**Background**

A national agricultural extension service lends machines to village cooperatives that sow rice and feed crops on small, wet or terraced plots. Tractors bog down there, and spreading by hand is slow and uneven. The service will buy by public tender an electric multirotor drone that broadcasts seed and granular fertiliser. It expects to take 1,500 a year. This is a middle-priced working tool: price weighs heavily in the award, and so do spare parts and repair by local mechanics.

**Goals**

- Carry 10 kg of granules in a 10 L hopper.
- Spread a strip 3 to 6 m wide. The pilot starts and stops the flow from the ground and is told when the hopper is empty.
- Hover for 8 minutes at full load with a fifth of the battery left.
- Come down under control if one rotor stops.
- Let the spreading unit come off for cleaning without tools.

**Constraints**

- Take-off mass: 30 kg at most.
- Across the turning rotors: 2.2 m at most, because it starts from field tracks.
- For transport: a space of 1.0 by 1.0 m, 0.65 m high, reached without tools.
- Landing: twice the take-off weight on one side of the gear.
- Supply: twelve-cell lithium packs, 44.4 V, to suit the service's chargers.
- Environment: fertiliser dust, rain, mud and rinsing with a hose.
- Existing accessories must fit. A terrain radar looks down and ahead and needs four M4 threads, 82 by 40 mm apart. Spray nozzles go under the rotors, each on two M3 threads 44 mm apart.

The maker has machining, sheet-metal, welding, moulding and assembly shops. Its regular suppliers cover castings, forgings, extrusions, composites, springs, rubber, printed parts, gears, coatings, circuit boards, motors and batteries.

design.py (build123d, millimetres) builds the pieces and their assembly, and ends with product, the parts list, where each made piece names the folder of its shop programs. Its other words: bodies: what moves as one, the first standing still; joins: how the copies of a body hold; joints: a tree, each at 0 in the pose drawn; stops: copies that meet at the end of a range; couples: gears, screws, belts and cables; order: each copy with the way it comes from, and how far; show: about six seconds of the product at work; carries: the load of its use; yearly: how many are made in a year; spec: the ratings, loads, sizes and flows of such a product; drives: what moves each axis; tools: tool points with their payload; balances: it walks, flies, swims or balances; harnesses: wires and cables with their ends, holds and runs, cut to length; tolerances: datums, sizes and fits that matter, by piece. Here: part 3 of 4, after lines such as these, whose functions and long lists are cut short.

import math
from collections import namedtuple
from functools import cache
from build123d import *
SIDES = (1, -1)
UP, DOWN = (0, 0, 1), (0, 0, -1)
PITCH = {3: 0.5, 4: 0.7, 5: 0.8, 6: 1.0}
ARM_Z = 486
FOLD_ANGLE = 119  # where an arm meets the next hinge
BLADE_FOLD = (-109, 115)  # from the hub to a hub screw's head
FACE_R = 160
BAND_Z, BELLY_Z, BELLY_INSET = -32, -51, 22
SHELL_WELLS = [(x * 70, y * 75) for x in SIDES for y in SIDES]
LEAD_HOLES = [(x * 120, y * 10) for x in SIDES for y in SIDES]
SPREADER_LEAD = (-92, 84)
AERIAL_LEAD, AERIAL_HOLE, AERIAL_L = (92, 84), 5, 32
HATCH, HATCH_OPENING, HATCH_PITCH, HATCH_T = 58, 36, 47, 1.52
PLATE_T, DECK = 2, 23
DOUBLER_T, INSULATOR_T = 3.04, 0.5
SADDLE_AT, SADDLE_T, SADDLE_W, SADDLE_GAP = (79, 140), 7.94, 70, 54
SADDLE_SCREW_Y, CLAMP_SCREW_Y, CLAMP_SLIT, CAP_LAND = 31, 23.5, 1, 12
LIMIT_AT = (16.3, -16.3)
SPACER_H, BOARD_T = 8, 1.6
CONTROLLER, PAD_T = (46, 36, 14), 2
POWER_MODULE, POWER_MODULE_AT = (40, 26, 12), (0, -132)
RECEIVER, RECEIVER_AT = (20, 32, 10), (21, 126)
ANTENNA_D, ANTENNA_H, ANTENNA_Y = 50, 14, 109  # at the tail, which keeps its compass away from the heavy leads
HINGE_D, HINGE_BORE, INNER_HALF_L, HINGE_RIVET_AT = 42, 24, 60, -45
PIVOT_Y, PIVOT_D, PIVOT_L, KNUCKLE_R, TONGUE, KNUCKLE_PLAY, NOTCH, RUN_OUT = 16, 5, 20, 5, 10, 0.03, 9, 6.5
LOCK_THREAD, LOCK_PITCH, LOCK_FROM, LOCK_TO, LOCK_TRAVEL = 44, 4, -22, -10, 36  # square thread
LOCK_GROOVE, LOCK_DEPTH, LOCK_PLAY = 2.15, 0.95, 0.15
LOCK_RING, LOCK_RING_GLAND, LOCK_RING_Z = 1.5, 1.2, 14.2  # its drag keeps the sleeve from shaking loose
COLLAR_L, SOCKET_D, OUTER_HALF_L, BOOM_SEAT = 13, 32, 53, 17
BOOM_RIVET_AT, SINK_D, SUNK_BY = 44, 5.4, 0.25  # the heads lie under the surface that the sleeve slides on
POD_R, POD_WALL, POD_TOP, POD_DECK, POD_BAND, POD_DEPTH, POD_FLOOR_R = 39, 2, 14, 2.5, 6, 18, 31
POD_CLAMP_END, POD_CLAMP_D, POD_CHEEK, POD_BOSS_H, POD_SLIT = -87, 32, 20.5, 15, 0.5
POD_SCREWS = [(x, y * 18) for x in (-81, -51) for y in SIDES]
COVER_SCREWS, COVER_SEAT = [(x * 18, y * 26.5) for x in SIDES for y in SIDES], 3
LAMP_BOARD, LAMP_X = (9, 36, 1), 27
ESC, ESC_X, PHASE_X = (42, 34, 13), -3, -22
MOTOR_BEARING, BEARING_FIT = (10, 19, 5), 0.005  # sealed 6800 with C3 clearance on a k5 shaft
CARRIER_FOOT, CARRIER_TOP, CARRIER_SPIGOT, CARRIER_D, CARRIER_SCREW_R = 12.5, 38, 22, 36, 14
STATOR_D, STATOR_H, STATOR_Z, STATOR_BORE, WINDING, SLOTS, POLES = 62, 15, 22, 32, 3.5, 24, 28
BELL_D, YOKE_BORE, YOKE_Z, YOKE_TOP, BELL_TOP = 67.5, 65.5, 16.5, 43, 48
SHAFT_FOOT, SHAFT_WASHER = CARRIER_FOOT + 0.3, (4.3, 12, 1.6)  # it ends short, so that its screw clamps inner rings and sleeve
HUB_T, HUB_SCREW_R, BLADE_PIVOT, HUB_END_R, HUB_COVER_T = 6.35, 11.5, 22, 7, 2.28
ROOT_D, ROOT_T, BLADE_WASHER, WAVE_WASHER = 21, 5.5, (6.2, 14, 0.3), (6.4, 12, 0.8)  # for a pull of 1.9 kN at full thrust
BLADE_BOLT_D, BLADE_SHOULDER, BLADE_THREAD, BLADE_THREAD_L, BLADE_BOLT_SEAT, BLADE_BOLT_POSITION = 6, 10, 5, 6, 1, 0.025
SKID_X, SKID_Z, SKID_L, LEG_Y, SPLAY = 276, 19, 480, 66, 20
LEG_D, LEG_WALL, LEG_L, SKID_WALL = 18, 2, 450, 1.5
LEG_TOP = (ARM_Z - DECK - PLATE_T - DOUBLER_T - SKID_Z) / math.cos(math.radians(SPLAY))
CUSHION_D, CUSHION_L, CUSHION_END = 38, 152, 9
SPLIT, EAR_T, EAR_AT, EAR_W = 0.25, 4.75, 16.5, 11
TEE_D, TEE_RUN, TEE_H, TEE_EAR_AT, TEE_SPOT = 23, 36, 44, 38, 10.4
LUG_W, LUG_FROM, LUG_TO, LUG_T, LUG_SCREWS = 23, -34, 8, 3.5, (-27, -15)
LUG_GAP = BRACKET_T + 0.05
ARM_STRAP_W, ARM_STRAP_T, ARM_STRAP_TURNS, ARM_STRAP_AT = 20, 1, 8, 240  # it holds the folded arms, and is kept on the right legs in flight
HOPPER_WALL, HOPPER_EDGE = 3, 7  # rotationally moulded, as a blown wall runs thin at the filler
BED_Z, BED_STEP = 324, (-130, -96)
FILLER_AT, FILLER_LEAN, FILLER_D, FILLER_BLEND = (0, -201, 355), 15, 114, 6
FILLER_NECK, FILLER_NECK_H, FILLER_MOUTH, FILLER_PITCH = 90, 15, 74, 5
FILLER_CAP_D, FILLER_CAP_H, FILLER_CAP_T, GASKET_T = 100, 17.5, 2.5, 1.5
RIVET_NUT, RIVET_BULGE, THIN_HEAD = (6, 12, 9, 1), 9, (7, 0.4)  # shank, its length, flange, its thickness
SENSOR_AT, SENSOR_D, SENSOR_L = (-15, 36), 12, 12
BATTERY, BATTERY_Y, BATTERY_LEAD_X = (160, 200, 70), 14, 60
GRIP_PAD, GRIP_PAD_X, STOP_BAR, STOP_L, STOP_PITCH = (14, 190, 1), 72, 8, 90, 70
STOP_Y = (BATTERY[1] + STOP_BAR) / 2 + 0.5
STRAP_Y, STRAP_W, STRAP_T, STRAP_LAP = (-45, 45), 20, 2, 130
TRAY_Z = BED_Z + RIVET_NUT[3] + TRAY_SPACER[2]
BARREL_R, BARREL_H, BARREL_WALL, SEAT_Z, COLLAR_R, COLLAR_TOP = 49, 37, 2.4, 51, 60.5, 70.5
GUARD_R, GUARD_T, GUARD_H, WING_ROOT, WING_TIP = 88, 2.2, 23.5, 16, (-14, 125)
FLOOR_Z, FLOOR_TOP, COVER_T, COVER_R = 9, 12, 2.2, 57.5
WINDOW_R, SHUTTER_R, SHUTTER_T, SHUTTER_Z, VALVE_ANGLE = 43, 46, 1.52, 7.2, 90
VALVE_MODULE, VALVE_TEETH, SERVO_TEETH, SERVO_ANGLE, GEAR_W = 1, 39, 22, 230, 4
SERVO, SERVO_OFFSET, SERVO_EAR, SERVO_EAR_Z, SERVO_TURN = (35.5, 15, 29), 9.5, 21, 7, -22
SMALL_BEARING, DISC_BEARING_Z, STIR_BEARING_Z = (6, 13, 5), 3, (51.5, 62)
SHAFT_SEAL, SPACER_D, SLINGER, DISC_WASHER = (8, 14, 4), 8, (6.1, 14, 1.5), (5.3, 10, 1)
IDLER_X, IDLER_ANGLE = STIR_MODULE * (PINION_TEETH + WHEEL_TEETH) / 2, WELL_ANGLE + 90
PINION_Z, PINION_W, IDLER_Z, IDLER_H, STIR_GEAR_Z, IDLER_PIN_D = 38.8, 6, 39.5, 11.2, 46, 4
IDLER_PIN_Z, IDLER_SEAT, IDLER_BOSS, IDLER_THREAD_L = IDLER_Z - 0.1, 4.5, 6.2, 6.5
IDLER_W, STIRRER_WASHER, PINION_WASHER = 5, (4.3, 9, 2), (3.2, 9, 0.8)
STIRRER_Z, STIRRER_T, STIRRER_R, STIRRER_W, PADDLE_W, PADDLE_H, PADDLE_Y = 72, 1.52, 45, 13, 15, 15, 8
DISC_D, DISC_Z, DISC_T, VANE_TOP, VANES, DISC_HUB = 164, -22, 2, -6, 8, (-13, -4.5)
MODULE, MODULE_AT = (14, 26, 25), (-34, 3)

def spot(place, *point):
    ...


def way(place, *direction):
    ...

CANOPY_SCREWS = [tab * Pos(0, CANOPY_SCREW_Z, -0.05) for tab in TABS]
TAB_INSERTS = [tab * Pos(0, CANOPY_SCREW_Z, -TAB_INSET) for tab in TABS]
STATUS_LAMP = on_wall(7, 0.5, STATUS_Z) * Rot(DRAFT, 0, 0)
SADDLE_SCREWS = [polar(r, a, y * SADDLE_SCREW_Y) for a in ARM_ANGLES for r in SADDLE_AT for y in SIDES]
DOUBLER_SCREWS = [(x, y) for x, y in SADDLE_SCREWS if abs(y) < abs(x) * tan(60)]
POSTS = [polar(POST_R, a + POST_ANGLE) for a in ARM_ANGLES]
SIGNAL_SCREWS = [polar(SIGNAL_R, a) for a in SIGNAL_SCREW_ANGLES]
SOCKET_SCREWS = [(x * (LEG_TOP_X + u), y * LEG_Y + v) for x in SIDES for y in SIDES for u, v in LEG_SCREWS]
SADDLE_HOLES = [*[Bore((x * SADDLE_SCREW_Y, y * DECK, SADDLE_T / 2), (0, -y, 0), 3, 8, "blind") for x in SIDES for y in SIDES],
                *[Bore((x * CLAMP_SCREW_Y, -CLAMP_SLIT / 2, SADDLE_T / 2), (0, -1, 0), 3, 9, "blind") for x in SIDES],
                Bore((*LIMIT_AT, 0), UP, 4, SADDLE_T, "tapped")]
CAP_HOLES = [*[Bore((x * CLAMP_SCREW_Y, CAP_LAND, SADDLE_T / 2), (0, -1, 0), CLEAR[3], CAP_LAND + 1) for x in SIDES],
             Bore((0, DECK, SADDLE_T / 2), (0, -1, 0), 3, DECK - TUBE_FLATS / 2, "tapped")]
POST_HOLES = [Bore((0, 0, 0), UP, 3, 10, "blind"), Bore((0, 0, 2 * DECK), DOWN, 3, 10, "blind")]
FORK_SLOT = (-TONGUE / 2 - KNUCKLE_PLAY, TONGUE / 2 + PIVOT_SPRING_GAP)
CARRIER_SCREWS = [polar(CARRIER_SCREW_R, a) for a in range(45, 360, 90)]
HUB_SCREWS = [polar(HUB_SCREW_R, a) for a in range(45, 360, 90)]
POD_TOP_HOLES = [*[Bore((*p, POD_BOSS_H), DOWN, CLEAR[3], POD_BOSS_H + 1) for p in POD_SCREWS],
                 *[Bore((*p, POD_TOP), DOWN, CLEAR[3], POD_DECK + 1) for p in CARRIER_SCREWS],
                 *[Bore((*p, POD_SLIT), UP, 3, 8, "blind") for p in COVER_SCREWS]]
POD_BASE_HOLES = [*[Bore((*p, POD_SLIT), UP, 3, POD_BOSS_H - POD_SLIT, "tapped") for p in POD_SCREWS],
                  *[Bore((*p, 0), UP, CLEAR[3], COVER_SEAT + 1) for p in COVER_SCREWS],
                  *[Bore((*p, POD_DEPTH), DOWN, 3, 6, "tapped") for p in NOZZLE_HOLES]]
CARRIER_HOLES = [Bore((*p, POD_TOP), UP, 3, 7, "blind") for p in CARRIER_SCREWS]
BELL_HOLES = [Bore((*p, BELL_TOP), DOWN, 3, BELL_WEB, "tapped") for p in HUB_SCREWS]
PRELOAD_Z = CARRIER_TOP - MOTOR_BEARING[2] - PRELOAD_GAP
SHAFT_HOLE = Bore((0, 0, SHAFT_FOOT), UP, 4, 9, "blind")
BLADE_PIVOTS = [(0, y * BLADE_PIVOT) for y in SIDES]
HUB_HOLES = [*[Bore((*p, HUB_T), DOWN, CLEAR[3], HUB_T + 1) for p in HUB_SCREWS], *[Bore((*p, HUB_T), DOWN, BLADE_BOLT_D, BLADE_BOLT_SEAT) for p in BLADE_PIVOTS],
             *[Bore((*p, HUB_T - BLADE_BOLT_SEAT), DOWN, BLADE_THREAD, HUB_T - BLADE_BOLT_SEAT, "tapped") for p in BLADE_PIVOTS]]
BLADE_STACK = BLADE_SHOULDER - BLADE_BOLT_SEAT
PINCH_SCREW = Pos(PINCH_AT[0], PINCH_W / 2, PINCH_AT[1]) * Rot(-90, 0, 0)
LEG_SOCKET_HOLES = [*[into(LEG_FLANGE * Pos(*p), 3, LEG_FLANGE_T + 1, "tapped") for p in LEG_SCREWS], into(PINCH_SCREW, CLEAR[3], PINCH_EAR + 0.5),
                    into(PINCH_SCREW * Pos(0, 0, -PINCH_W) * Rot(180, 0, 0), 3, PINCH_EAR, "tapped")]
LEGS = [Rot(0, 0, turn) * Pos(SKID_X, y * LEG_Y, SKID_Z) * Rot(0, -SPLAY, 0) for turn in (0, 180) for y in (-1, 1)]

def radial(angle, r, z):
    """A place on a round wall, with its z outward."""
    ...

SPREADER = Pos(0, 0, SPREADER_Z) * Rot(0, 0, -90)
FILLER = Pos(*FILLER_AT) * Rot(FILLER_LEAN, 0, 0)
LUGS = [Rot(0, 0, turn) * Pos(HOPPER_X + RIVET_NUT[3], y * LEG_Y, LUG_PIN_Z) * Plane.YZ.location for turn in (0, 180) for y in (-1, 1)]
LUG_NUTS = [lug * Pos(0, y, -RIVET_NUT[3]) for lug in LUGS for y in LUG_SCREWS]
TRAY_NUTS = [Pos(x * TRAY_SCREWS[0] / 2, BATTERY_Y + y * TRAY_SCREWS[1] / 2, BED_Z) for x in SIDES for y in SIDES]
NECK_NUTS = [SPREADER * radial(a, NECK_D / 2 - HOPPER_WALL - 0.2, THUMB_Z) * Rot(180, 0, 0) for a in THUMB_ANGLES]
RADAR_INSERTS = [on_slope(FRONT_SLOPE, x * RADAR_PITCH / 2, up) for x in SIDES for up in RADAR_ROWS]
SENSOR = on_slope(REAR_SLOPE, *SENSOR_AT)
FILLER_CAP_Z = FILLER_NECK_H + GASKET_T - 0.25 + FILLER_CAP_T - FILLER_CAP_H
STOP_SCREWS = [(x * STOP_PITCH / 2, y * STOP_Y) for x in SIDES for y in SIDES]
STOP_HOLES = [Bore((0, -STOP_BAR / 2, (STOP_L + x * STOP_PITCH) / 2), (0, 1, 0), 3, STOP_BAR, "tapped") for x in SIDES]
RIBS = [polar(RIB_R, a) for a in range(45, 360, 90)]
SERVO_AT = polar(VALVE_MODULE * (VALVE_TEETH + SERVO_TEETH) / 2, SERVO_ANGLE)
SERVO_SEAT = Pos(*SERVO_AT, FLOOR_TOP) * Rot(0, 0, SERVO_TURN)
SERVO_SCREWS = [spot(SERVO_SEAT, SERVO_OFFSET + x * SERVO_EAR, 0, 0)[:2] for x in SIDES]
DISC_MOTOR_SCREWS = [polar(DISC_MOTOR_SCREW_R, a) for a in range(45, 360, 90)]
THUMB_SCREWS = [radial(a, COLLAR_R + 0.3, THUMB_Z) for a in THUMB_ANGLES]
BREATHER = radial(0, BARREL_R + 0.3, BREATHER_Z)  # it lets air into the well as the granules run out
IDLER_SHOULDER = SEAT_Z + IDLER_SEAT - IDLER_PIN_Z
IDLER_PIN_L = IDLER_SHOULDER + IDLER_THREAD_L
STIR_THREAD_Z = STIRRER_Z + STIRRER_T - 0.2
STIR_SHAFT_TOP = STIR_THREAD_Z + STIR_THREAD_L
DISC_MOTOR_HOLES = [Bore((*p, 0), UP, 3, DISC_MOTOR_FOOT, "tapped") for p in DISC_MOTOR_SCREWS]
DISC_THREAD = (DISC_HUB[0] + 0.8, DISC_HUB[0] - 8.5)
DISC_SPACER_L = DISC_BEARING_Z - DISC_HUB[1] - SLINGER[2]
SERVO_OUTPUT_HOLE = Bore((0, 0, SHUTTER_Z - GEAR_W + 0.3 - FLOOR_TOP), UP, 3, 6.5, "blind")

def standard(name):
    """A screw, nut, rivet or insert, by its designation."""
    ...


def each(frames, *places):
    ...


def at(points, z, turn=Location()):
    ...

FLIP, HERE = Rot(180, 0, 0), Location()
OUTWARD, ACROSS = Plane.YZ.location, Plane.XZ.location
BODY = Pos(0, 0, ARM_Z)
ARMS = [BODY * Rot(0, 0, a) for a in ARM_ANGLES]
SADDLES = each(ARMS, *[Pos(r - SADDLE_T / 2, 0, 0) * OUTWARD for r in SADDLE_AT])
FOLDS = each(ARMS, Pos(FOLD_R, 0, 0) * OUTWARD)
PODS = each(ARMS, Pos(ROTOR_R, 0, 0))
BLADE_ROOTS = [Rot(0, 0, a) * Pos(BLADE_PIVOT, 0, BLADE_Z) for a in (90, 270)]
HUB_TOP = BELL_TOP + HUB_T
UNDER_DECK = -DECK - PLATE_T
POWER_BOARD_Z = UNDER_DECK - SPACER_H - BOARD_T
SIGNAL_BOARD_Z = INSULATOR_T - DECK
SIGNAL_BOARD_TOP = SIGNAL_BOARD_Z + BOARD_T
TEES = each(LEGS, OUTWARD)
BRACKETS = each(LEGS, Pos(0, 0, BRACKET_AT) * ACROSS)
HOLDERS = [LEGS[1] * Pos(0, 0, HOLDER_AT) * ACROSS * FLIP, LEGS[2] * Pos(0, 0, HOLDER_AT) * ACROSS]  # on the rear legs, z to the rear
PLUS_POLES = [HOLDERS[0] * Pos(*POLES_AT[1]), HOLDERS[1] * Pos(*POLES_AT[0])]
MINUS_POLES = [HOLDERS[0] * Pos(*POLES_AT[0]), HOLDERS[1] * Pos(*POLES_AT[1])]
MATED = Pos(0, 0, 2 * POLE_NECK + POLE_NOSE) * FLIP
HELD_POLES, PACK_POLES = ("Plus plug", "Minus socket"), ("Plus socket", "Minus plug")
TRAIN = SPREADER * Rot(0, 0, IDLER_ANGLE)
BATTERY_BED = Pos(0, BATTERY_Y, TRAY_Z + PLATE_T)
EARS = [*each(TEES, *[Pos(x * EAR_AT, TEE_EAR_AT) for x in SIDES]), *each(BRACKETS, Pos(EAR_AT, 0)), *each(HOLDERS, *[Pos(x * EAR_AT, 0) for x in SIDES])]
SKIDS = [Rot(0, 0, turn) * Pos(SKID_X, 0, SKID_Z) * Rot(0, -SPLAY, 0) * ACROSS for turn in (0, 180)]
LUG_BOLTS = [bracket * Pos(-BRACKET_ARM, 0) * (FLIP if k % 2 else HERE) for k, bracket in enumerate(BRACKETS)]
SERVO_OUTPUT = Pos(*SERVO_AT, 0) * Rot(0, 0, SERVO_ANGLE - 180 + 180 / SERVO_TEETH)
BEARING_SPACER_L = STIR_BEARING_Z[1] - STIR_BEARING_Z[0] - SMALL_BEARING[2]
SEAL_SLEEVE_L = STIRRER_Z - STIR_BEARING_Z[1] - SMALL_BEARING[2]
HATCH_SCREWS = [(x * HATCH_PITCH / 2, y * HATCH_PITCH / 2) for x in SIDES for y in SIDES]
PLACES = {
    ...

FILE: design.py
    "Tab insert": each([BODY], *TAB_INSERTS),
    "Canopy screw": each([BODY], *CANOPY_SCREWS),
    "Belly hatch": [BODY * Pos(0, 0, BELLY_Z - HATCH_T)],
    "Hatch screw": at(HATCH_SCREWS, ARM_Z + BELLY_Z - HATCH_T, FLIP),
    "Grommet": at([*LEAD_HOLES, SPREADER_LEAD], ARM_Z + BELLY_Z),
    "Shell screw": at(SHELL_WELLS, ARM_Z + UNDER_DECK - 2, FLIP),
    "Shell nut": at(SHELL_WELLS, ARM_Z - DECK),
    "Bottom plate": [BODY * Pos(0, 0, UNDER_DECK)],
    "Ring plate": [BODY * Pos(0, 0, DECK)],
    "Centre plate": [BODY * Pos(0, 0, DECK)],
    "Saddle": SADDLES,
    "Saddle cap": SADDLES,
    "Leg doubler": each([BODY * Pos(0, 0, UNDER_DECK) * Rot(0, 0, turn) for turn in (0, 180)], FLIP, Pos(0, 0, -DOUBLER_T)),
    "Doubler screw": at(DOUBLER_SCREWS, ARM_Z + UNDER_DECK - DOUBLER_T, FLIP),
    "Bottom plate screw": at([p for p in SADDLE_SCREWS if p not in DOUBLER_SCREWS], ARM_Z + UNDER_DECK, FLIP),
    "Ring plate screw": at(SADDLE_SCREWS, ARM_Z - UNDER_DECK),
    "Clamp screw": each(ARMS, *[Pos(r, y * CLAMP_SCREW_Y, CAP_LAND) for r in SADDLE_AT for y in SIDES]),
    "Retaining screw": each(ARMS, Pos(SADDLE_AT[0], 0, -UNDER_DECK)),
    "Limit screw": each(SADDLES[::2], Pos(*LIMIT_AT) * FLIP),
    "Post": at(POSTS, ARM_Z - DECK),
    "Centre plate screw": at(POSTS, ARM_Z - UNDER_DECK),
    "Board spacer": at(POSTS, ARM_Z + UNDER_DECK - SPACER_H),
    "Power board": [BODY * Pos(0, 0, POWER_BOARD_Z)],
    "Power board screw": at(POSTS, ARM_Z + POWER_BOARD_Z, FLIP),
    "Board insulator": [BODY * Pos(0, 0, -DECK)],
    "Signal board": [BODY * Pos(0, 0, SIGNAL_BOARD_Z)],
    "Signal board screw": at(SIGNAL_SCREWS, ARM_Z + SIGNAL_BOARD_TOP),
    "Signal board nut": at(SIGNAL_SCREWS, ARM_Z + UNDER_DECK, FLIP),
    "Controller pad": [BODY * Pos(0, 0, SIGNAL_BOARD_TOP)],
    "Flight controller": [BODY * Pos(0, 0, SIGNAL_BOARD_TOP + PAD_T)],
    "Power module": [BODY * Pos(*POWER_MODULE_AT, -DECK)],
    "Receiver": [BODY * Pos(*RECEIVER_AT, -DECK)],
    "Antenna": [BODY * Pos(0, ANTENNA_Y, -UNDER_DECK)],
    "Status lamp": [BODY * STATUS_LAMP],
    "Arm seal": each(ARMS, Pos(FACE_R, 0, 0) * OUTWARD),
    "Inner tube": SADDLES[::2],
    "Hinge fork": FOLDS,
    "Hinge rivet": each(FOLDS, *[radial(a, HINGE_D / 2, HINGE_RIVET_AT) for a in (0, 180)]),
    "Hinge tongue": FOLDS,
    "Pivot pin": each(FOLDS, Pos(PIVOT_Y, PIVOT_L / 2, 0) * ACROSS),
    "Pivot spring": each(FOLDS, Pos(PIVOT_Y, FORK_SLOT[1], 0) * ACROSS),
    "Lock sleeve": FOLDS,
    "Lock ring": each(FOLDS, Pos(0, 0, LOCK_RING_Z + LOCK_GROOVE / 2)),
    "Outer tube": each(FOLDS, Pos(0, 0, BOOM_SEAT)),
    "Boom rivet": each(FOLDS, *[radial(a, SOCKET_D / 2, BOOM_RIVET_AT) for a in (0, 180)]),
    "Pod top": PODS,
    "Pod base": each(PODS, FLIP),
    "Pod gasket": each(PODS, Pos(0, 0, -POD_SLIT)),
    "Pod spacer": each(PODS, *at(COVER_SCREWS, -POD_SLIT)),
    "Pod clamp screw": each(PODS, *at(POD_SCREWS, POD_BOSS_H)),
    "Pod base screw": each(PODS, *at(COVER_SCREWS, -COVER_SEAT, FLIP)),
    "Motor controller": each(PODS, Pos(ESC_X, 0, POD_WALL - POD_DEPTH)),
    "Green lens": each(PODS[::2], FLIP * Pos(0, 0, POD_BAND)),
    "Clear lens": each(PODS[1::2], FLIP * Pos(0, 0, POD_BAND)),
    "Lamp board": each(PODS, FLIP * Pos(LAMP_X, 0, POD_BAND - LAMP_BOARD[2])),
    "Stator carrier": PODS,
    "Carrier screw": each(PODS, *at(CARRIER_SCREWS, POD_TOP - POD_DECK, FLIP)),
    "Stator": PODS,
    "Magnet ring": PODS,
    "Bell": PODS,
    "Motor shaft": PODS,
    **dict.fromkeys(["Motor bearing outer", "Motor bearing inner"], each(PODS, Pos(0, 0, CARRIER_FOOT), Pos(0, 0, CARRIER_TOP - MOTOR_BEARING[2]))),
    "Rotor sleeve": each(PODS, Pos(0, 0, CARRIER_FOOT + MOTOR_BEARING[2])),
    "Preload spring": each(PODS, Pos(0, 0, PRELOAD_Z)),
    "Shaft washer": each(PODS, Pos(0, 0, CARRIER_FOOT - SHAFT_WASHER[2])),
    "Shaft screw": each(PODS, Pos(0, 0, CARRIER_FOOT - SHAFT_WASHER[2]) * FLIP),
    "Hub": each(PODS, Pos(0, 0, BELL_TOP)),
    "Hub screw": each(PODS, *at(HUB_SCREWS, HUB_TOP)),
    "Blade CCW": each(PODS[::2], *BLADE_ROOTS),  # the hands alternate all round, so that the torques cancel
    "Blade CW": each(PODS[1::2], *BLADE_ROOTS),
    "Blade washer": each(each(PODS, *BLADE_ROOTS), Pos(0, 0, -ROOT_T / 2 - BLADE_WASHER[2]), Pos(0, 0, ROOT_T / 2)),
    "Wave washer": each(each(PODS, *BLADE_ROOTS), Pos(0, 0, ROOT_T / 2 + BLADE_WASHER[2])),
    "Hub cover": each(PODS, Pos(0, 0, HUB_TOP + BLADE_STACK - HUB_COVER_T)),
    "Blade bolt": each(PODS, *at(BLADE_PIVOTS, HUB_TOP + BLADE_STACK)),
    "Leg socket": each(LEGS, Pos(0, 0, LEG_TOP)),
    "Leg socket screw": at(SOCKET_SCREWS, ARM_Z - DECK),
    "Pinch screw": each(LEGS, Pos(0, 0, LEG_TOP) * PINCH_SCREW),
    "Leg": each(LEGS, Pos(0, 0, LEG_D / 2)),
    "Skid": each(SKIDS, Pos(0, 0, -SKID_L / 2)),
    "Cushion": each(each(SKIDS, HERE, FLIP), Pos(0, 0, SKID_L / 2 + CUSHION_END - CUSHION_L)),
    "Tee half": each(TEES, HERE, Rot(0, 180, 0)),
    "Skid screw": each(TEES, Pos(0, 0, TEE_SPOT)),
    "Skid nut": each(TEES, FLIP * Pos(0, 0, TEE_SPOT)),
    "Bracket half": each(BRACKETS, HERE, FLIP),
    "Plug holder half": each(HOLDERS, HERE, FLIP),
    "Ear screw": each(EARS, Pos(0, 0, EAR_T)),
    "Ear nut": each(EARS, FLIP * Pos(0, 0, EAR_T)),
    "Plus socket": each(PLUS_POLES, MATED),
    "Minus socket": MINUS_POLES,
    "Plus plug": PLUS_POLES,
    "Minus plug": each(MINUS_POLES, MATED),
    "Hopper": [HERE],
    "Hopper lug": LUGS,
    "Lug screw": each(LUG_NUTS, Pos(0, 0, RIVET_NUT[3] + LUG_T)),
    "Hopper bolt": each(LUG_BOLTS, Pos(0, 0, LUG_GAP + LUG_T - 0.08)),
    "Hopper nut": each(LUG_BOLTS, FLIP * Pos(0, 0, LUG_GAP + LUG_T - 0.08)),
    "Rivet nut": LUG_NUTS + TRAY_NUTS,
    "Press nut": NECK_NUTS,
    "Radar insert": RADAR_INSERTS,
    "Empty sensor": [SENSOR],
    "Sensor nut": [SENSOR * FLIP * Pos(0, 0, HOPPER_WALL)],
    "Filler cap": [FILLER * Pos(0, 0, FILLER_CAP_Z)],
    "Cap gasket": [FILLER * Pos(0, 0, FILLER_CAP_Z + FILLER_CAP_H - FILLER_CAP_T - GASKET_T)],
    "Battery plate": [Pos(0, BATTERY_Y, TRAY_Z)],
    "Tray spacer": each(TRAY_NUTS, Pos(0, 0, RIVET_NUT[3])),
    "Battery plate screw": each(TRAY_NUTS, Pos(0, 0, TRAY_Z + PLATE_T - BED_Z)),
    "Battery stop": each([BATTERY_BED], *[Pos(-STOP_L / 2, y * STOP_Y, STOP_BAR / 2) * OUTWARD for y in SIDES]),
    "Stop screw": each([BATTERY_BED], *at(STOP_SCREWS, -PLATE_T, FLIP)),
    "Battery pad": each([BATTERY_BED], *[Pos(x * GRIP_PAD_X, 0) for x in SIDES]),
    "Battery": [BATTERY_BED * Pos(0, 0, GRIP_PAD[2])],
    "Battery strap": [Pos(0, BATTERY_Y + y, TRAY_Z) for y in STRAP_Y],
    "Arm strap": [Pos(SKID_X, 0, SKID_Z) * Rot(0, -SPLAY, 0) * Pos(0, 0, ARM_STRAP_AT)],
    **dict.fromkeys(["Spreader housing", "Gear cover", "Disc guard"], [SPREADER]),
    **dict.fromkeys(["Disc", "Disc motor rotor", "Stirrer shaft"], [TRAIN]),
    "Thumb screw": each([SPREADER], *THUMB_SCREWS),
    "Breather": [SPREADER * BREATHER],
    "Gear cover screw": each([SPREADER], *at(RIBS, SEAT_Z + COVER_T)),
    "Guard screw": each([SPREADER], *at(RIBS, -GUARD_T, FLIP)),
    "Disc motor": [SPREADER * Pos(0, 0, FLOOR_TOP)],

    "Disc motor screw": each([SPREADER], *at(DISC_MOTOR_SCREWS, FLOOR_Z + 0.04, FLIP)),
    "Disc spacer": [TRAIN * Pos(0, 0, DISC_BEARING_Z - DISC_SPACER_L)],
    "Slinger": [TRAIN * Pos(0, 0, DISC_HUB[1])],
    "Disc washer": [TRAIN * Pos(0, 0, DISC_HUB[0]) * FLIP],
    "Disc nut": [TRAIN * Pos(0, 0, DISC_HUB[0] - DISC_WASHER[2]) * FLIP],
    **dict.fromkeys(["Spreader bearing outer", "Spreader bearing inner"], [SPREADER * Pos(0, 0, z) for z in (DISC_BEARING_Z, *STIR_BEARING_Z)]),
    "Valve servo": [SPREADER * SERVO_SEAT],
    "Servo output": [SPREADER * SERVO_OUTPUT * Pos(0, 0, FLOOR_TOP)],
    "Servo screw": each([SPREADER], *at(SERVO_SCREWS, FLOOR_TOP + SERVO_EAR_Z + 1.5)),
    "Servo pinion": [SPREADER * SERVO_OUTPUT * Pos(0, 0, SHUTTER_Z - GEAR_W)],
    "Pinion washer": [SPREADER * SERVO_OUTPUT * Pos(0, 0, SHUTTER_Z - GEAR_W) * FLIP],
    "Pinion screw": [SPREADER * SERVO_OUTPUT * Pos(0, 0, SHUTTER_Z - GEAR_W - PINION_WASHER[2]) * FLIP],
    "Shutter gear": [SPREADER * Pos(0, 0, SHUTTER_Z - GEAR_W)],
    "Shutter": [SPREADER * Pos(0, 0, SHUTTER_Z)],
    "Motor pinion": [TRAIN * Pos(0, 0, PINION_Z)],
    **dict.fromkeys(["Idler gear", "Idler pinion"], [TRAIN * Pos(IDLER_X, 0, IDLER_Z)]),
    "Idler pin": [TRAIN * Pos(IDLER_X, 0, IDLER_PIN_Z)],
    "Idler nut": [TRAIN * Pos(IDLER_X, 0, SEAT_Z + IDLER_BOSS)],
    "Bearing spacer": [SPREADER * Pos(0, 0, STIR_BEARING_Z[1] - BEARING_SPACER_L)],
    "Neck gasket": [SPREADER * Pos(0, 0, SEAT_Z + COVER_T)],
    "Stirrer gear": [TRAIN * Pos(0, 0, STIR_GEAR_Z)],
    **dict.fromkeys(["Stirrer shim", "Stirrer seal"], [SPREADER * Pos(0, 0, STIRRER_Z - SEAL_SLEEVE_L)]),
    "Stirrer": [TRAIN * Pos(0, 0, STIRRER_Z)],
    "Stirrer washer": [SPREADER * Pos(0, 0, STIRRER_Z + STIRRER_T)],
    "Stirrer nut": [SPREADER * Pos(0, 0, STIRRER_Z + STIRRER_T + STIRRER_WASHER[2])],
    "Spreader module": [SPREADER * Pos(*MODULE_AT, FLOOR_TOP)],
}

# Every machine screw without a lock nut goes in with medium-strength threadlocker, but for the thumb screws, which have a nylon patch
FASTENERS = {
    "ISO7380 M3x8": ["Canopy screw", "Bottom plate screw", "Ring plate screw", "Carrier screw", "Retaining screw"],
    "ISO7380 M3x6": ["Pinion screw"],
    "ISO7380 M3x10": ["Shell screw", "Signal board screw", "Stop screw"],
    "ISO7380 M3x12": ["Hub screw", "Leg socket screw", "Doubler screw"],
    "ISO7380 M3x14": ["Ear screw"],
    "ISO7380 M3x20": ["Power board screw"],
    "ISO7380 M3x25": ["Skid screw", "Pod clamp screw"],
    "ISO7380 M4x6": ["Limit screw"],
    "ISO7380 M4x8": ["Shaft screw"],
    "ISO7380 M4x12": ["Lug screw"],
    "ISO7380 M4x14": ["Battery plate screw"],
    "ISO4762 M3x10": ["Centre plate screw", "Pod base screw"],
    "ISO4762 M3x16": ["Pinch screw"],
    "ISO4762 M3x20": ["Clamp screw"],
    "ISO4762 M6x25": ["Hopper bolt"],
    "ISO10642 M3x8": ["Disc motor screw"],
    "TAPPING 2.9x9.5": ["Hatch screw", "Gear cover screw", "Guard screw"],
    "TAPPING 2.2x6.5": ["Servo screw"],
    "ISO10511 M3": ["Shell nut", "Signal board nut", "Skid nut", "Ear nut", "Idler nut"],
    "ISO10511 M4": ["Stirrer nut"],
    "ISO10511 M5": ["Disc nut"],
    "ISO10511 M6": ["Hopper nut"],
    "INSERT M3x4": ["Tab insert"],
    "RIVET 3x2.7": ["Hinge rivet"],  # a blind rivet
}
DESIGNATION = {name: size for size, names in FASTENERS.items() for name in names}


def copies(name, piece=None):
    piece = piece or standard(DESIGNATION[name])
    return [place * piece for place in PLACES[name]]


# ---------------------------------------------------------------- pieces

def every(name):
    return [f"{name}-{k + 1}" for k in range(len(PLACES[name]))]


def share(name, k, among=len(ARMS)):
    """The copies that belong to the k-th arm, leg or side, counted from 1."""
    n = len(PLACES[name]) // among
    return every(name)[(k - 1) * n:k * n]


def place_of(copy):
    name, _, number = copy.rpartition("-")
    return PLACES[name][int(number) - 1]


def blades(k):
    return share("Blade CCW" if k % 2 else "Blade CW", (k + 1) // 2, 3)


def lens(k):
    return f"{'Green' if k % 2 else 'Clear'} lens-{(k + 1) // 2}"


def thread(male, d, pitch, start, end):
    return {"male": male, "d": d, "pitch": pitch, "from": list(start), "to": list(end)}


def tapped(bores):
    return [thread(False, b.d, PITCH[b.d], b.at, Vector(b.at) + Vector(b.along) * b.depth) for b in bores if b.kind in ("tapped", "blind")]


ARM_NUMBERS, LEG_NUMBERS = range(1, len(ARMS) + 1), range(1, len(LEGS) + 1)
BLUE, BLACK, ANODISED, GRAPHITE, CARBON = "#1747cf paint", "#202122 plastic", "#111113 anodised", "#2b2c2d paint", "#232527 plastic"
ALUMINIUM, NYLON = "aluminium 6061-T6", "PA6-GF30"
FRAME_LAMINATE = "G10 laminate"
LAMINATE = "phenolic laminate"

MADE = {
    ("ABS", BLUE): ["Canopy", "Lower shell"],
    (FRAME_LAMINATE, CARBON): ["Bottom plate", "Ring plate"],
    (LAMINATE, CARBON): ["Centre plate", "Battery plate"],
    (ALUMINIUM, ANODISED): ["Belly hatch", "Saddle", "Saddle cap", "Post", "Inner tube", "Hub cover", "Skid", "Stator carrier", "Leg doubler"],
    (ALUMINIUM, "#2b2c2d anodised"): ["Bell"],
    ("aluminium 7075-T6", ANODISED): ["Hinge fork", "Hinge tongue", "Lock sleeve", "Hub"],
    ("aluminium A380", GRAPHITE): ["Pod top", "Pod base", "Leg socket"],
    (NYLON, BLACK): ["Tee half", "Bracket half", "Plug holder half", "Hopper lug", "Spreader housing", "Gear cover", "Disc guard", "Disc", "Shutter gear"],
    (NYLON, "#38393b plastic"): ["Blade CCW", "Blade CW"],
    ("HDPE", "#f2f2f2 plastic"): ["Hopper"],
    ("PP", "#2c2d2e plastic"): ["Filler cap"],
    ("silicone", "white rubber"): ["Cap gasket"],
    ("rubber EPDM", "#3a3a3c rubber"): ["Arm seal", "Battery pad"],
    ("foam", "#333436 foam"): ["Cushion", "Controller pad", "Pod gasket", "Neck gasket"],
    ("PC", "#35e04a plastic"): ["Green lens"],
    ("PC", "clear"): ["Clear lens"],
    ("PC", BLACK): ["Board insulator"],
    ("acetal (POM)", "white plastic"): ["Board spacer"],
    ("acetal (POM)", BLACK): ["Battery stop"],
    ("PA6", "#d8d2b8 plastic"): ["Idler gear"],
    ("stainless steel 304", "stainless steel"): ["Shutter", "Stirrer"],
    ("stainless steel 303", "stainless steel"): ["Idler pin", "Stirrer shaft", "Stirrer gear", "Servo pinion"],
    ("brass C360", "brass"): ["Idler pinion", "Motor pinion"],
    ("stainless steel 420", "stainless steel"): ["Motor shaft"],
    ("FR4", "black plastic"): ["Power board", "Signal board", "Lamp board"],
}
MOTOR = "frameless brushless outrunner motor 6215, 180 rpm/V, 24 slots, 28 poles, for 12 cells, 80 A"
DISC_MOTOR = "enclosed brushless outrunner motor 42 x 26, stator 35 x 14, 45 rpm/V, 60 V 70 W, with two shaft ends"
VALVE_SERVO = "geared servo 36 x 15 with potentiometer, 7.4 V, 1 N m, 180 degrees"
BOUGHT = {  # what it is sold as, finish, material, grams
    "Outer tube": ("roll-wrapped carbon fibre tube 28 x 25 x 330, cross-drilled", CARBON, "carbon fibre", 64),
    "Leg": ("roll-wrapped carbon fibre tube 18 x 14 x 450", CARBON, "carbon fibre", 70),
    "Stator": (MOTOR, "copper", "steel", 255),
    "Magnet ring": (MOTOR, GRAPHITE, "steel", 68),
    "Motor controller": ("potted field-oriented motor controller for 14 cells, 63 V 80 A, with 660 uF, MR60 phase socket and 5 V lamp output",
                         BLACK, "aluminium", 55),
    "Flight controller": ("flight controller with gyros, accelerometers and barometer, 5 V 2 W", ANODISED, "aluminium", 50),
    "Power module": ("power module 60 V to 5 V 3 A with voltage sense", ANODISED, "aluminium", 25),
    "Receiver": ("2.4 GHz control and telemetry receiver, 5 V", BLACK, "ABS", 12),
    "Antenna": ("satellite receiver with antenna and compass, 5 V", BLACK, "ABS", 35),
    "Status lamp": ("panel status lamp 10 mm, addressable RGB, 5 V", "clear", "PC", 3),
    "Battery": ("lithium polymer battery 12S 44.4 V 16 Ah with protection board, fuse, thermistor and two pairs of leads", "#343436 plastic", "ABS", 4100),
    "Battery strap": ("hook-and-loop webbing strap 20 x 650 with buckle", "#2a2a2c fabric", "fabric", 15),
    "Arm strap": ("polyester webbing strap 20 x 1 x 2800 with cam buckle", "#2a2a2c fabric", "fabric", 50),
    "Plus socket": ("anti-spark bullet socket AS150, 7 mm, 150 A, red", "#8c1626 plastic", "PA6", 9),
    "Minus socket": ("bullet socket XT150, 6 mm, 150 A, black", BLACK, "PA6", 9),
    "Plus plug": ("shrouded anti-spark bullet plug AS150, 7 mm, 150 A, red", "#8c1626 plastic", "PA6", 9),
    "Minus plug": ("shrouded bullet plug XT150, 6 mm, 150 A, black", BLACK, "PA6", 9),
    "Grommet": ("rubber grommet 6.4 x 9", "black rubber", "rubber EPDM", 0.4),
    "Shaft washer": ("thick washer DIN 7349, 4.3 x 12 x 1.6", "stainless steel", "stainless steel 304", 1.2),
    "Rotor sleeve": ("spacer sleeve 10 x 12.5 x 15.5, stainless", "stainless steel", "stainless steel 304", 5.2),
    "Preload spring": ("wave spring washer for bearings 15.6 x 18.7 x 0.2, free height 1.6, 25 N at 0.8, stainless", "stainless steel", "stainless steel 301", 0.13),
    "Pivot spring": ("disc spring washer 5.2 x 8 x 0.4, free height 0.6, 260 N at 0.45, stainless", "stainless steel", "stainless steel 301", 0.09),
    "Boom rivet": ("countersunk blind rivet 3 x 7, stainless", "blackened steel", "stainless steel 304", 0.4),
    "Tray spacer": ("spacer washer 4.3 x 9 x 3, aluminium", ANODISED, "aluminium", 0.4),
    "Blade washer": ("nylon shim washer 6.2 x 14 x 0.3", BLACK, "PA6", 0.05),
    "Wave washer": ("light wave spring washer 6.4 x 12 x 0.2, free height 1.5, 45 N at 0.6, stainless", "stainless steel", "stainless steel 301", 0.13),
    "Pod spacer": ("spacer washer 3.2 x 6 x 1, aluminium", ANODISED, "aluminium", 0.06),
    "Blade bolt": ("low-head shoulder screw 6 x 10, M5 x 6, class 12.9, black zinc flake", "blackened steel", "alloy steel 42CrMo4", 4.2),
    "Pivot pin": ("hardened stainless dowel pin ISO 8734, 5 x 20", "stainless steel", "stainless steel 420", 3),
    "Rivet nut": ("knurled closed-end blind rivet nut M4, brass", "brass", "brass", 2.4),
    "Radar insert": ("knurled closed-end blind rivet nut M4 with thin head, brass", "brass", "brass", 2.1),
    "Press nut": ("knurled press-in nut M4, brass", "brass", "brass", 1.6),
    "Thumb screw": ("knurled thumb screw M4 x 10 with nylon patch, stainless", "blackened steel", "stainless steel 304", 6),
    "Empty sensor": ("capacitive level sensor M12 x 1, 5 V", BLACK, "PA6", 6),
    "Sensor nut": ("thin nylon nut M12 x 1", BLACK, "PA6", 0.6),
    "Breather": ("membrane vent plug 6 mm", "#08080a plastic", "PA6", 0.3),
    "Disc motor": (DISC_MOTOR, ANODISED, "aluminium", 105),
    "Disc motor rotor": (DISC_MOTOR, "stainless steel", "stainless steel 420", 55),
    "Valve servo": (VALVE_SERVO, "#8c1626 anodised", "aluminium", 36),
    "Servo output": (VALVE_SERVO, "stainless steel", "stainless steel 304", 4),
    "Spreader module": ("potted spreader control module 20 to 60 V 2 A: motor driver, servo supply, sealed M12 and M8 sockets", BLACK, "PA6", 25),
    "Pinion washer": ("large washer ISO 7093, 3.2 x 9 x 0.8", "stainless steel", "stainless steel 304", 0.3),
    "Stirrer washer": ("spacer washer 4.3 x 9 x 2, stainless", "stainless steel", "stainless steel 304", 0.8),
    "Bearing spacer": ("spacer sleeve 6 x 8 x 5.5, stainless", "stainless steel", "stainless steel 304", 0.9),
    "Stirrer shim": ("ground spacer sleeve 6 x 8 x 5, stainless", "stainless steel", "stainless steel 420", 0.8),
    "Stirrer seal": ("rubber-covered shaft seal with dust lip 8 x 14 x 4", "black rubber", "rubber NBR", 0.8),
    "Disc spacer": ("spacer sleeve 6 x 8 x 6, stainless", "stainless steel", "stainless steel 304", 1),
    "Slinger": ("spacer washer 6.1 x 14 x 1.5, stainless", "stainless steel", "stainless steel 304", 1.5),
}
THREADS = {
    "Saddle": tapped(SADDLE_HOLES), "Saddle cap": tapped(CAP_HOLES), "Post": tapped(POST_HOLES),
    "Pod top": tapped(POD_TOP_HOLES), "Pod base": tapped(POD_BASE_HOLES), "Stator carrier": tapped(CARRIER_HOLES), "Bell": tapped(BELL_HOLES),
    "Motor shaft": tapped([SHAFT_HOLE]), "Hub": tapped(HUB_HOLES), "Leg socket": tapped(LEG_SOCKET_HOLES), "Disc motor": tapped(DISC_MOTOR_HOLES),
    "Servo output": tapped([SERVO_OUTPUT_HOLE]), "Battery stop": tapped(STOP_HOLES),
    "Idler pin": [thread(True, 3, PITCH[3], (0, 0, IDLER_PIN_L), (0, 0, IDLER_SHOULDER))],
    "Stirrer shaft": [thread(True, 4, PITCH[4], (0, 0, STIR_SHAFT_TOP), (0, 0, STIR_THREAD_Z))],
    "Disc motor rotor": [thread(True, 5, PITCH[5], (0, 0, DISC_THREAD[0]), (0, 0, DISC_THREAD[1]))],
    "Blade bolt": [thread(True, BLADE_THREAD, PITCH[BLADE_THREAD], (0, 0, -BLADE_SHOULDER), (0, 0, -BLADE_SHOULDER - BLADE_THREAD_L))],
    "Thumb screw": [thread(True, 4, PITCH[4], (0, 0, 0), (0, 0, -10))],
    **dict.fromkeys(["Rivet nut", "Radar insert"], [thread(False, 4, PITCH[4], (0, 0, -HOPPER_WALL), (0, 0, 1.5 - RIVET_NUT[1]))]),
    "Empty sensor": [thread(True, SENSOR_D, 1, (0, 0, 0), (0, 0, -8))],
    "Sensor nut": [thread(False, SENSOR_D, 1, (0, 0, 0), (0, 0, 4))],
    "Press nut": [thread(False, 4, PITCH[4], (0, 0, 3), (0, 0, -HOPPER_WALL))],
}
PIECES = {
    **{name: {"folder": "lens" if name.endswith("lens") else name.lower().replace(" ", "_"), "material": material, "finish": finish}
       for (material, finish), names in MADE.items() for name in names},
    **{name: dict(zip(("bought", "finish", "material", "grams"), row)) for name, row in BOUGHT.items()},
    **{name: {"bought": size, "finish": "brass" if "INSERT" in size else "stainless steel" if "plate" in name or "Retaining" in name else "blackened steel"}
       for name, size in DESIGNATION.items()},
    **{f"{name} bearing {race}": {"bought": size} for name, size in (("Motor", "BEARING 6800"), ("Spreader", "BEARING 686")) for race in ("outer", "inner")},
    "Lock ring": {"bought": f"ORING {SOCKET_D}x{LOCK_RING}"},
    "Disc washer": {"bought": "ISO7089 M5"},
}
for name, threads in THREADS.items():
    PIECES[name]["threads"] = threads
for name in ("Wave washer", "Preload spring", "Pivot spring"):
    PIECES[name]["flexible"] = True
for name in ("Rivet nut", "Radar insert", "Boom rivet", "Shutter gear"):
    PIECES[name]["set"] = True
for name in ("Idler nut", "Stirrer nut", "Disc nut", "Disc washer", "Gear cover screw", "Guard screw"):  # they lie in the fertiliser
    PIECES[name]["finish"] = "stainless steel"
for race in ("outer", "inner"):  # S686-2RS: stainless, with rubber seals on both sides
    PIECES[f"Spreader bearing {race}"] |= {"material": "stainless steel 420", "finish": "stainless steel"}

# ---------------------------------------------------------------- bodies, joins and joints

BODIES = {
    "frame": ["Bottom plate-1"],
    "disc": ["Disc motor rotor-1", "Disc-1", "Disc spacer-1", "Slinger-1", "Disc washer-1", "Disc nut-1", "Motor pinion-1", "Spreader bearing inner-1"],
    "idler": ["Idler pinion-1", "Idler gear-1"],
    "stirrer": ["Stirrer shaft-1", "Stirrer gear-1", "Stirrer shim-1", "Stirrer-1", "Stirrer washer-1", "Stirrer nut-1", "Bearing spacer-1",
                *every("Spreader bearing inner")[1:]],
    "shutter": ["Shutter gear-1", "Shutter-1"],
    "servo output": ["Servo output-1", "Servo pinion-1", "Pinion washer-1", "Pinion screw-1"],
    "filler cap": ["Filler cap-1", "Cap gasket-1"],
}
JOINS = [
    *[[c, "Lower shell-1", "press"] for c in every("Tab insert")],  # knurled and set hot
    ["Status lamp-1", "Lower shell-1", "glue"], ["Cap gasket-1", "Filler cap-1", "press"],
    *[[c, "Hopper-1", "stake"] for c in every("Rivet nut") + every("Radar insert")], *[[c, "Hopper-1", "press"] for c in every("Press nut")],
    # Held by adhesive tape, which peels off for a change
    ["Controller pad-1", "Signal board-1", "glue"], ["Flight controller-1", "Controller pad-1", "glue"], ["Antenna-1", "Ring plate-1", "glue"],
    *[[c, "Battery plate-1", "glue"] for c in every("Battery pad")],
    ["Power module-1", "Bottom plate-1", "glue"], ["Receiver-1", "Bottom plate-1", "glue"], ["Neck gasket-1", "Gear cover-1", "glue"],
    *[[f"{pole} plug-{k}", f"{pole} socket-{k}", "press"] for pole in ("Plus", "Minus") for k in (1, 2)],  # sprung contacts, parted by hand
    *[[c, f"Skid-{k}", "press"] for k in (1, 2) for c in share("Cushion", k, 2)],
    *[[c, f"Leg-{k}", "clamp"] for k in LEG_NUMBERS for name in ("Leg socket", "Tee half", "Bracket half") for c in share(name, k, 4)],
    *[[c, f"Leg-{k + 1}", "clamp"] for k in (1, 2) for c in share("Plug holder half", k, 2)],
    *[[c, other, "tie"] for c in every("Battery strap") for other in ("Battery-1", "Battery plate-1")],
    *[["Arm strap-1", f"Leg-{k}", "tie"] for k in (1, 2)],
    ["Breather-1", "Spreader housing-1", "glue"], ["Spreader module-1", "Spreader housing-1", "glue"], ["Spreader bearing outer-1", "Disc guard-1", "press"],
    ["Spreader bearing inner-1", "Disc motor rotor-1", "press"],  # a push fit, so that the guard comes off by hand
    *[[f"Spreader bearing {race}-{k}", seat, "press"] for k in (2, 3) for race, seat in (("outer", "Gear cover-1"), ("inner", "Stirrer shaft-1"))],
    ["Motor pinion-1", "Disc motor rotor-1", "glue"], ["Stirrer gear-1", "Stirrer shaft-1", "press"], ["Stirrer seal-1", "Gear cover-1", "press"],
    ["Shutter gear-1", "Shutter-1", "stake"], ["Idler gear-1", "Idler pinion-1", "overmould"],
]


def hinge(name, on, moves, point, **more):
    return {"name": name, "type": "hinge", "on": on, "moves": moves, "at": point, "axis": UP, **more}


JOINTS = [
    hinge("disc", "frame", "disc", spot(SPREADER, 0, 0, FLOOR_TOP)),
    hinge("idler", "frame", "idler", spot(TRAIN, IDLER_X, 0, IDLER_Z)),
    hinge("stirrer", "frame", "stirrer", spot(SPREADER, 0, 0, STIR_BEARING_Z[1])),
    hinge("valve", "frame", "shutter", spot(SPREADER, 0, 0, SHUTTER_Z), axis=DOWN, range=[0, VALVE_ANGLE]),
    hinge("servo", "frame", "servo output", spot(SPREADER, *SERVO_AT, FLOOR_TOP), axis=DOWN),
    {"name": "filler", "type": "screw", "on": "frame", "moves": "filler cap", "at": FILLER_AT, "axis": way(FILLER), "pitch": FILLER_PITCH,
     "range": [0, 1080], "comes_out": True},
]
LOCK_OPEN = 360 * LOCK_TRAVEL / LOCK_PITCH  # a sleeve leaves its thread after three turns and slides the rest
UNLOCKED = {name: value for k in ARM_NUMBERS for name, value in ((f"blade {k}a", 90), (f"blade {k}b", -90), (f"lock {k}", LOCK_OPEN))}
STOPS, DRIVES = [], []
for k, fold, pod in zip(ARM_NUMBERS, FOLDS, PODS):
    of_arm = lambda *names: [c for name in names for c in share(name, k)]
    BODIES[f"arm {k}"] = [*of_arm("Hinge tongue", "Outer tube", "Pod top", "Pod base", "Pod gasket", "Pod spacer", "Pod clamp screw", "Pod base screw",
                                  "Motor controller", "Lamp board", "Stator carrier", "Carrier screw", "Stator", "Motor bearing outer", "Preload spring",
                                  "Boom rivet"), lens(k)]
    BODIES[f"sleeve {k}"] = of_arm("Lock sleeve", "Lock ring")
    BODIES[f"rotor {k}"] = of_arm("Bell", "Magnet ring", "Motor shaft", "Motor bearing inner", "Shaft washer", "Shaft screw", "Hub", "Hub screw",
                                  "Blade washer", "Wave washer", "Hub cover", "Blade bolt", "Rotor sleeve")
    JOINS += [[c, f"{other}-{k}", how] for name, other, how in (
        ("Saddle", "Inner tube", "clamp"), ("Saddle cap", "Inner tube", "clamp"), ("Arm seal", "Inner tube", "press"), ("Hinge fork", "Inner tube", "glue"),
        ("Pivot pin", "Hinge fork", "press"), ("Outer tube", "Hinge tongue", "glue"), ("Pod top", "Outer tube", "clamp"), ("Pod base", "Outer tube", "clamp"),
        ("Motor controller", "Pod base", "glue"), ("Stator", "Stator carrier", "glue"), ("Motor shaft", "Bell", "press"),
        ("Magnet ring", "Bell", "press"),  # wetted with retaining compound
        ("Boom rivet", "Hinge tongue", "stake"), ("Motor bearing inner", "Motor shaft", "press")) for c in share(name, k)]
    JOINS.append([share("Motor bearing outer", k)[0], f"Stator carrier-{k}", "press"])
    JOINS += [[f"Pod gasket-{k}", f"Pod base-{k}", "glue"], [lens(k), f"Pod base-{k}", "glue"], [f"Lamp board-{k}", lens(k), "glue"]]
    # An arm folds past its neighbour's hinge, so those ahead of it are folded first, with the blades laid along them
    stowed = UNLOCKED | {f"fold {(k + n) % len(ARMS) + 1}": angle for n, angle in ((2, 90), (1, 112), (0, 118))}
    JOINTS += [hinge(f"fold {k}", "frame", f"arm {k}", spot(fold, PIVOT_Y, 0, 0), range=[0, FOLD_ANGLE], after=stowed,
                     holds_by=[f"Pivot spring-{k}", f"Hinge tongue-{k}"]),
               {"name": f"lock {k}", "type": "screw", "on": f"arm {k}", "moves": f"sleeve {k}", "at": spot(fold), "axis": way(fold), "pitch": LOCK_PITCH,
                "range": [0, LOCK_OPEN], "comes_out": True},
               hinge(f"rotor {k}", f"arm {k}", f"rotor {k}", spot(pod, 0, 0, STATOR_Z))]
    for side, blade, root, washer in zip("ab", blades(k), BLADE_ROOTS, share("Blade washer", k)[1::2]):
        BODIES[f"blade {k}{side}"] = [blade]
        JOINTS.append(hinge(f"blade {k}{side}", f"rotor {k}", f"blade {k}{side}", spot(pod * root), range=sorted(a * (1 if k % 2 else -1) for a in BLADE_FOLD),
                            holds_by=[washer, blade]))
    STOPS.append({"joint": f"fold {k}", "at": 0, "between": [f"Hinge tongue-{k}", f"Hinge fork-{k}"]})
    # 0.053 N m/A: 28 A without end, 57 A at most. A loaded hover takes 1.2 N m at 4000 rpm, 10.3 kgf take 2.9 N m at 6300 rpm
    DRIVES.append({"joint": f"rotor {k}", "by": [f"Stator-{k}", f"Magnet ring-{k}"], "rated": 1.5, "peak": 3.0, "speed": 37800})
# Disc: 0.21 N m/A, 0.7 A without end, 1.7 A at most. Valve: 1 N m at most, through 22 to 39 teeth
DRIVES += [{"joint": "disc", "by": ["Disc motor-1", "Disc motor rotor-1"], "rated": 0.15, "peak": 0.35, "speed": 7500},
           {"joint": "valve", "by": ["Valve servo-1", "Servo output-1"], "rated": 0.6, "peak": 1.7, "speed": 200}]


# ---------------------------------------------------------------- order of assembly

def put(names, side=UP, travel=60):
    return {"put": [names] if isinstance(names, str) else list(names), "from": side, "travel": travel}


def axially(names, travel=30, sign=1):
    """Each copy comes in along its own z; those that come the same way share a step."""
    steps = {}
    for copy in names:
        steps.setdefault(way(place_of(copy), 0, 0, sign), []).append(copy)
    return [put(group, side, travel) for side, group in steps.items()]


def group(name, *steps):
    return {"group": name, "steps": list(steps)}


def bearing(name, k):
    return [f"{name} bearing outer-{k}", f"{name} bearing inner-{k}"]


def arm_steps(k):
    fold = FOLDS[k - 1]
    out, back = way(fold), way(fold, *DOWN)
    return [
        group(f"bell {k}", {"put": [f"Bell-{k}"]}, put(f"Motor shaft-{k}"), put(f"Magnet ring-{k}", DOWN), put(bearing("Motor", 2 * k), DOWN)),
        group(f"motor {k}", {"put": [f"Stator carrier-{k}"]}, put(bearing("Motor", 2 * k - 1), DOWN), put(f"Rotor sleeve-{k}"), put(f"Preload spring-{k}"),
              put(f"Stator-{k}"), put(f"@bell {k}"), put(f"Shaft washer-{k}", DOWN), put(f"Shaft screw-{k}", DOWN), put(f"Pod top-{k}", DOWN),
              put(share("Carrier screw", k), DOWN)),
        group(f"pod base {k}", {"put": [f"Pod base-{k}"]}, put(lens(k)), put(f"Lamp board-{k}"), put(f"Motor controller-{k}"), put(f"Pod gasket-{k}"),
              put(share("Pod spacer", k))),
        group(f"sleeve {k}", {"put": [f"Lock sleeve-{k}"]}, put(f"Lock ring-{k}", out, 20)),
        group(f"arm {k}", {"put": [f"Inner tube-{k}"]}, put(f"Arm seal-{k}", back, 110), put(f"Hinge fork-{k}", out, 70), *axially(share("Hinge rivet", k)),
              put(f"Hinge tongue-{k}", out), put(f"Pivot spring-{k}", way(fold, 1, 0, 0), 20), put(f"Pivot pin-{k}"),
              {"put": [f"@sleeve {k}"], "path": [way(fold, 0, 0, 14), way(fold, 0, 0, 76)], "lead": LOCK_PITCH, "at": spot(fold)},
              put(f"Outer tube-{k}", out), *axially(share("Boom rivet", k)),
              put(f"@pod base {k}", DOWN), put(f"@motor {k}"), put(share("Pod clamp screw", k)), put(share("Pod base screw", k), DOWN)),
        put(f"@arm {k}", out, 110), put(share("Saddle cap", k)), put(share("Clamp screw", k)),
    ]


def propeller_steps(k):
    washers = share("Blade washer", k)
    return [put(f"Hub-{k}"), put(share("Hub screw", k)), put(washers[::2]), put(blades(k)), put(washers[1::2]), put(share("Wave washer", k)),
            put(f"Hub cover-{k}"), put(share("Blade bolt", k))]


def landing_steps(side):
    legs = (2 * side - 1, 2 * side)
    ears = [*range(4 * side - 3, 4 * side + 1), *(8 + k for k in legs), *(12 + k for k in legs)]
    first, second = share("Plug holder half", side, 2)
    return [
        group(f"landing gear {side}", {"put": [f"Skid-{side}"]}, *axially(share("Leg", side, 2)), *axially(share("Tee half", side, 2)),
              *axially(["Arm strap-1"] if side == 1 else [], 240),
              *axially(share("Bracket half", side, 2)), *axially([second]), *axially([f"{name}-{side}" for name in HELD_POLES], 40), *axially([first]),
              *axially(share("Skid screw", side, 2) + [f"Ear screw-{n}" for n in ears]), *axially(share("Skid nut", side, 2) + [f"Ear nut-{n}" for n in ears]),
              *axially(share("Cushion", side, 2), 160)),
        put(f"@landing gear {side}", way(LEGS[legs[0] - 1], *DOWN)),
    ]


ORDER = [
    group("deck", {"put": ["Bottom plate-1"]}, put(every("Saddle")), put(every("Bottom plate screw"), DOWN), *axially(every("Limit screw")),
          put(every("Leg doubler"), DOWN), put(every("Doubler screw"), DOWN), put("Board insulator-1"),
          put("Signal board-1"), put(every("Signal board screw")), put(every("Signal board nut"), DOWN), put(every("Post")),
          put(every("Board spacer"), DOWN), put("Power board-1", DOWN), put(every("Power board screw"), DOWN)),
    {"put": ["Lower shell-1"]}, *axially(every("Tab insert")), put(every("Grommet"), DOWN), *axially(every("Leg socket"), 90), put("@deck", UP, 90),
    put(every("Leg socket screw")), put(every("Shell screw"), DOWN), put(every("Shell nut")), put("Belly hatch-1", DOWN), put(every("Hatch screw"), DOWN),
    *landing_steps(1), *landing_steps(2), *axially(every("Pinch screw")),
    *[step for k in ARM_NUMBERS for step in arm_steps(k)],
    *axially(["Status lamp-1"]), put(["Controller pad-1", "Power module-1", "Receiver-1"]), put("Flight controller-1"),
    group("tray", {"put": ["Battery plate-1"]}, put(every("Battery stop") + every("Battery pad")), put(every("Stop screw"), DOWN)),
    group("hopper", {"put": ["Hopper-1"]}, *axially(every("Rivet nut") + every("Radar insert") + ["Empty sensor-1"]),
          *[{"put": [c], "path": [way(place_of(c), 0, 0, 20), (0, 0, -40)]} for c in every("Press nut")],
          {"put": ["Sensor nut-1"], "path": [way(SENSOR, 0, 0, -20), (0, -75, 0), (0, 0, -90)]},
          *axially(every("Hopper lug")), *axially(every("Lug screw")), put(every("Tray spacer")), put("@tray"), put(every("Battery plate screw"))),
    put("@hopper", DOWN, 400), *axially(every("Hopper bolt")), *axially(every("Hopper nut")),
    group("idler", {"put": ["Idler pinion-1"]}, put("Idler gear-1", DOWN)),
    group("stirrer shaft", {"put": ["Stirrer shaft-1"]}, put("Stirrer gear-1", DOWN)),
    group("gear cover", {"put": ["Gear cover-1"]}, put(bearing("Spreader", 2), DOWN), put("Bearing spacer-1"), put(bearing("Spreader", 3)),
          put("@stirrer shaft", DOWN), put("@idler", DOWN), put("Idler pin-1", DOWN), put("Idler nut-1"), put("Stirrer shim-1"), put("Stirrer seal-1"),
          put("Stirrer-1"), put("Stirrer washer-1"), put("Stirrer nut-1"), put("Neck gasket-1")),
    group("shutter", {"put": ["Shutter-1"]}, put("Shutter gear-1", DOWN)),
    group("guard", {"put": ["Disc guard-1"]}, put(bearing("Spreader", 1)), put("@shutter")),
    group("spreader", {"put": ["Spreader housing-1"]}, *axially(["Breather-1"]), {"put": ["Spreader module-1"], "path": [way(SPREADER, 16, 0, 0), (0, 0, 80)]},
          put(["Disc motor-1", "Disc motor rotor-1"], UP, 110), put(every("Disc motor screw"), DOWN), put("Motor pinion-1"),
          put(["Valve servo-1", "Servo output-1"], UP, 90), put(every("Servo screw")), put("Servo pinion-1", DOWN), put("Pinion washer-1", DOWN),
          put("Pinion screw-1", DOWN),
          put("@gear cover"), put(every("Gear cover screw")), put("@guard", DOWN), put(every("Guard screw"), DOWN), put("Disc spacer-1", DOWN),
          put("Slinger-1", DOWN), put("Disc-1", DOWN), put("Disc washer-1", DOWN), put("Disc nut-1", DOWN)),
    put("@spreader", DOWN, 160), *axially(every("Thumb screw"), 12),
    put("Ring plate-1"), put(every("Ring plate screw") + every("Retaining screw")), put("Centre plate-1"), put(every("Centre plate screw")),
    put("Antenna-1"), put("Canopy-1", UP, 100), *axially(every("Canopy screw")),
    group("filler cap", {"put": ["Filler cap-1"]}, *axially(["Cap gasket-1"], sign=-1)),
    put("@filler cap", way(FILLER), 15) | {"lead": FILLER_PITCH, "at": FILLER_AT},
    *[step for k in ARM_NUMBERS for step in propeller_steps(k)],
    {"put": ["Battery-1"], "path": [(0, 0, STOP_BAR), (0, 300, 0)]}, {"put": every("Battery strap"), "in_place": "threaded"},
    *axially(every("Minus plug"), sign=-1), *axially(every("Plus socket"), sign=-1),
]

# ---------------------------------------------------------------- wiring
# Rails: 44.4 V from the pack by two parallel pairs of leads, 40 A each in a loaded hover; the power board gives 13 A to each arm,
#   and through 3 A fuses 0.3 A to the power module and 1.2 A to the spreader. 5 V, 3 A from the power module to the flight controller,
#   and from there to receiver, antenna, status lamp and signal board. 7.4 V and 5 V from the spreader module to its servo and sensor.
# Full thrust draws 52 A an arm (AWG12, XT90), 57 A a phase (AWG14, MR60) and 156 A a main lead (AWG8) for some seconds, which warms
#   the 200 C silicone leads by 1.3 to 2 K a second, and the short phase wires by 4. The spreader's 5-pole M12 plug bears 60 V and 4 A.
# Each arm's signal return has 100 ohms on the signal board, and the spreader has one return only, so no motor current passes the flight controller.
# XT30 and XT90 sockets: 1 minus, 2 plus. M12, A-coded: 1 plus, 3 minus, 2, 4 and 5 signals. M8: 1 plus, 3 minus, 4 signal.
# Rotors: flight controller > signal board > arm harness > controller in the pod > three phase wires; the controller also feeds the lamp.
# Disc motor, valve servo and empty sensor: spreader module, commanded through the spreader harness.
# There are no brakes, encoders or stop button: the pilot disarms by radio, and the main plugs isolate the pack.
# The amps of the wires below are those of a loaded hover.

def end(frame, on, by, point, out, row=None, **more):
    return {"on": on, "by": by, "at": spot(frame, *point), "out": way(frame, *out), **({"row": way(frame, *row)} if row else {}), **more}


def through(frame, *points):
    return [spot(frame, *p) for p in points]


def straight(a, b, size, *cores):
    """Wires from pin to pin of the same number: net, colour, amps."""
    return [[net, f"{a}.{pin}", f"{b}.{pin}", f"{size} {colour}", amps] for pin, (net, colour, amps) in enumerate(cores, 1)]


def lead(name, after, a, b, route, size, *cores):
    """A harness of one run."""
    return {"name": name, "after": after, "ends": {"a": a, "b": b}, "runs": [["a", CUT[name.rstrip(" 123456")], *route, "b"]],
            "wires": straight("a", "b", size, *cores)}


CUT = {  # free lengths
    "Arm power": 72, "Arm signal": 41, "Arm tie": 70, "Arm": 615, "Phases": 78, "Lamp": 35, "Plus": 125, "Minus": 150, "Pack plus": 105, "Pack minus": 105,
    "Module feed": 55, "Controller supply": 140, "Motor signals": 45, "Radio": 145, "Status": 150, "Satellite": 125, "Spreader power": 75,
    "Spreader signals": 150, "Spreader drop": 150, "Spreader leg": 80, "Spreader tail": 325, "Empty sensor": 75, "Disc motor": 65, "Servo": 35,
    "Aerial": 100, "Aerial tip": AERIAL_L + 2,
}
X_WAY, Y_WAY, INWARD = (1, 0, 0), (0, 1, 0), (-1, 0, 0)
ESC_TOP = POD_WALL - POD_DEPTH + ESC[2]
PORT_Z = SIGNAL_BOARD_TOP + PAD_T + CONTROLLER[2]
FINE = "AWG28 silicone"


def port(pins, x, y):
    return end(BODY, "Flight controller-1", f"JST GH {pins}", (x, y, PORT_Z), UP, X_WAY, keyed="by the number of pins")
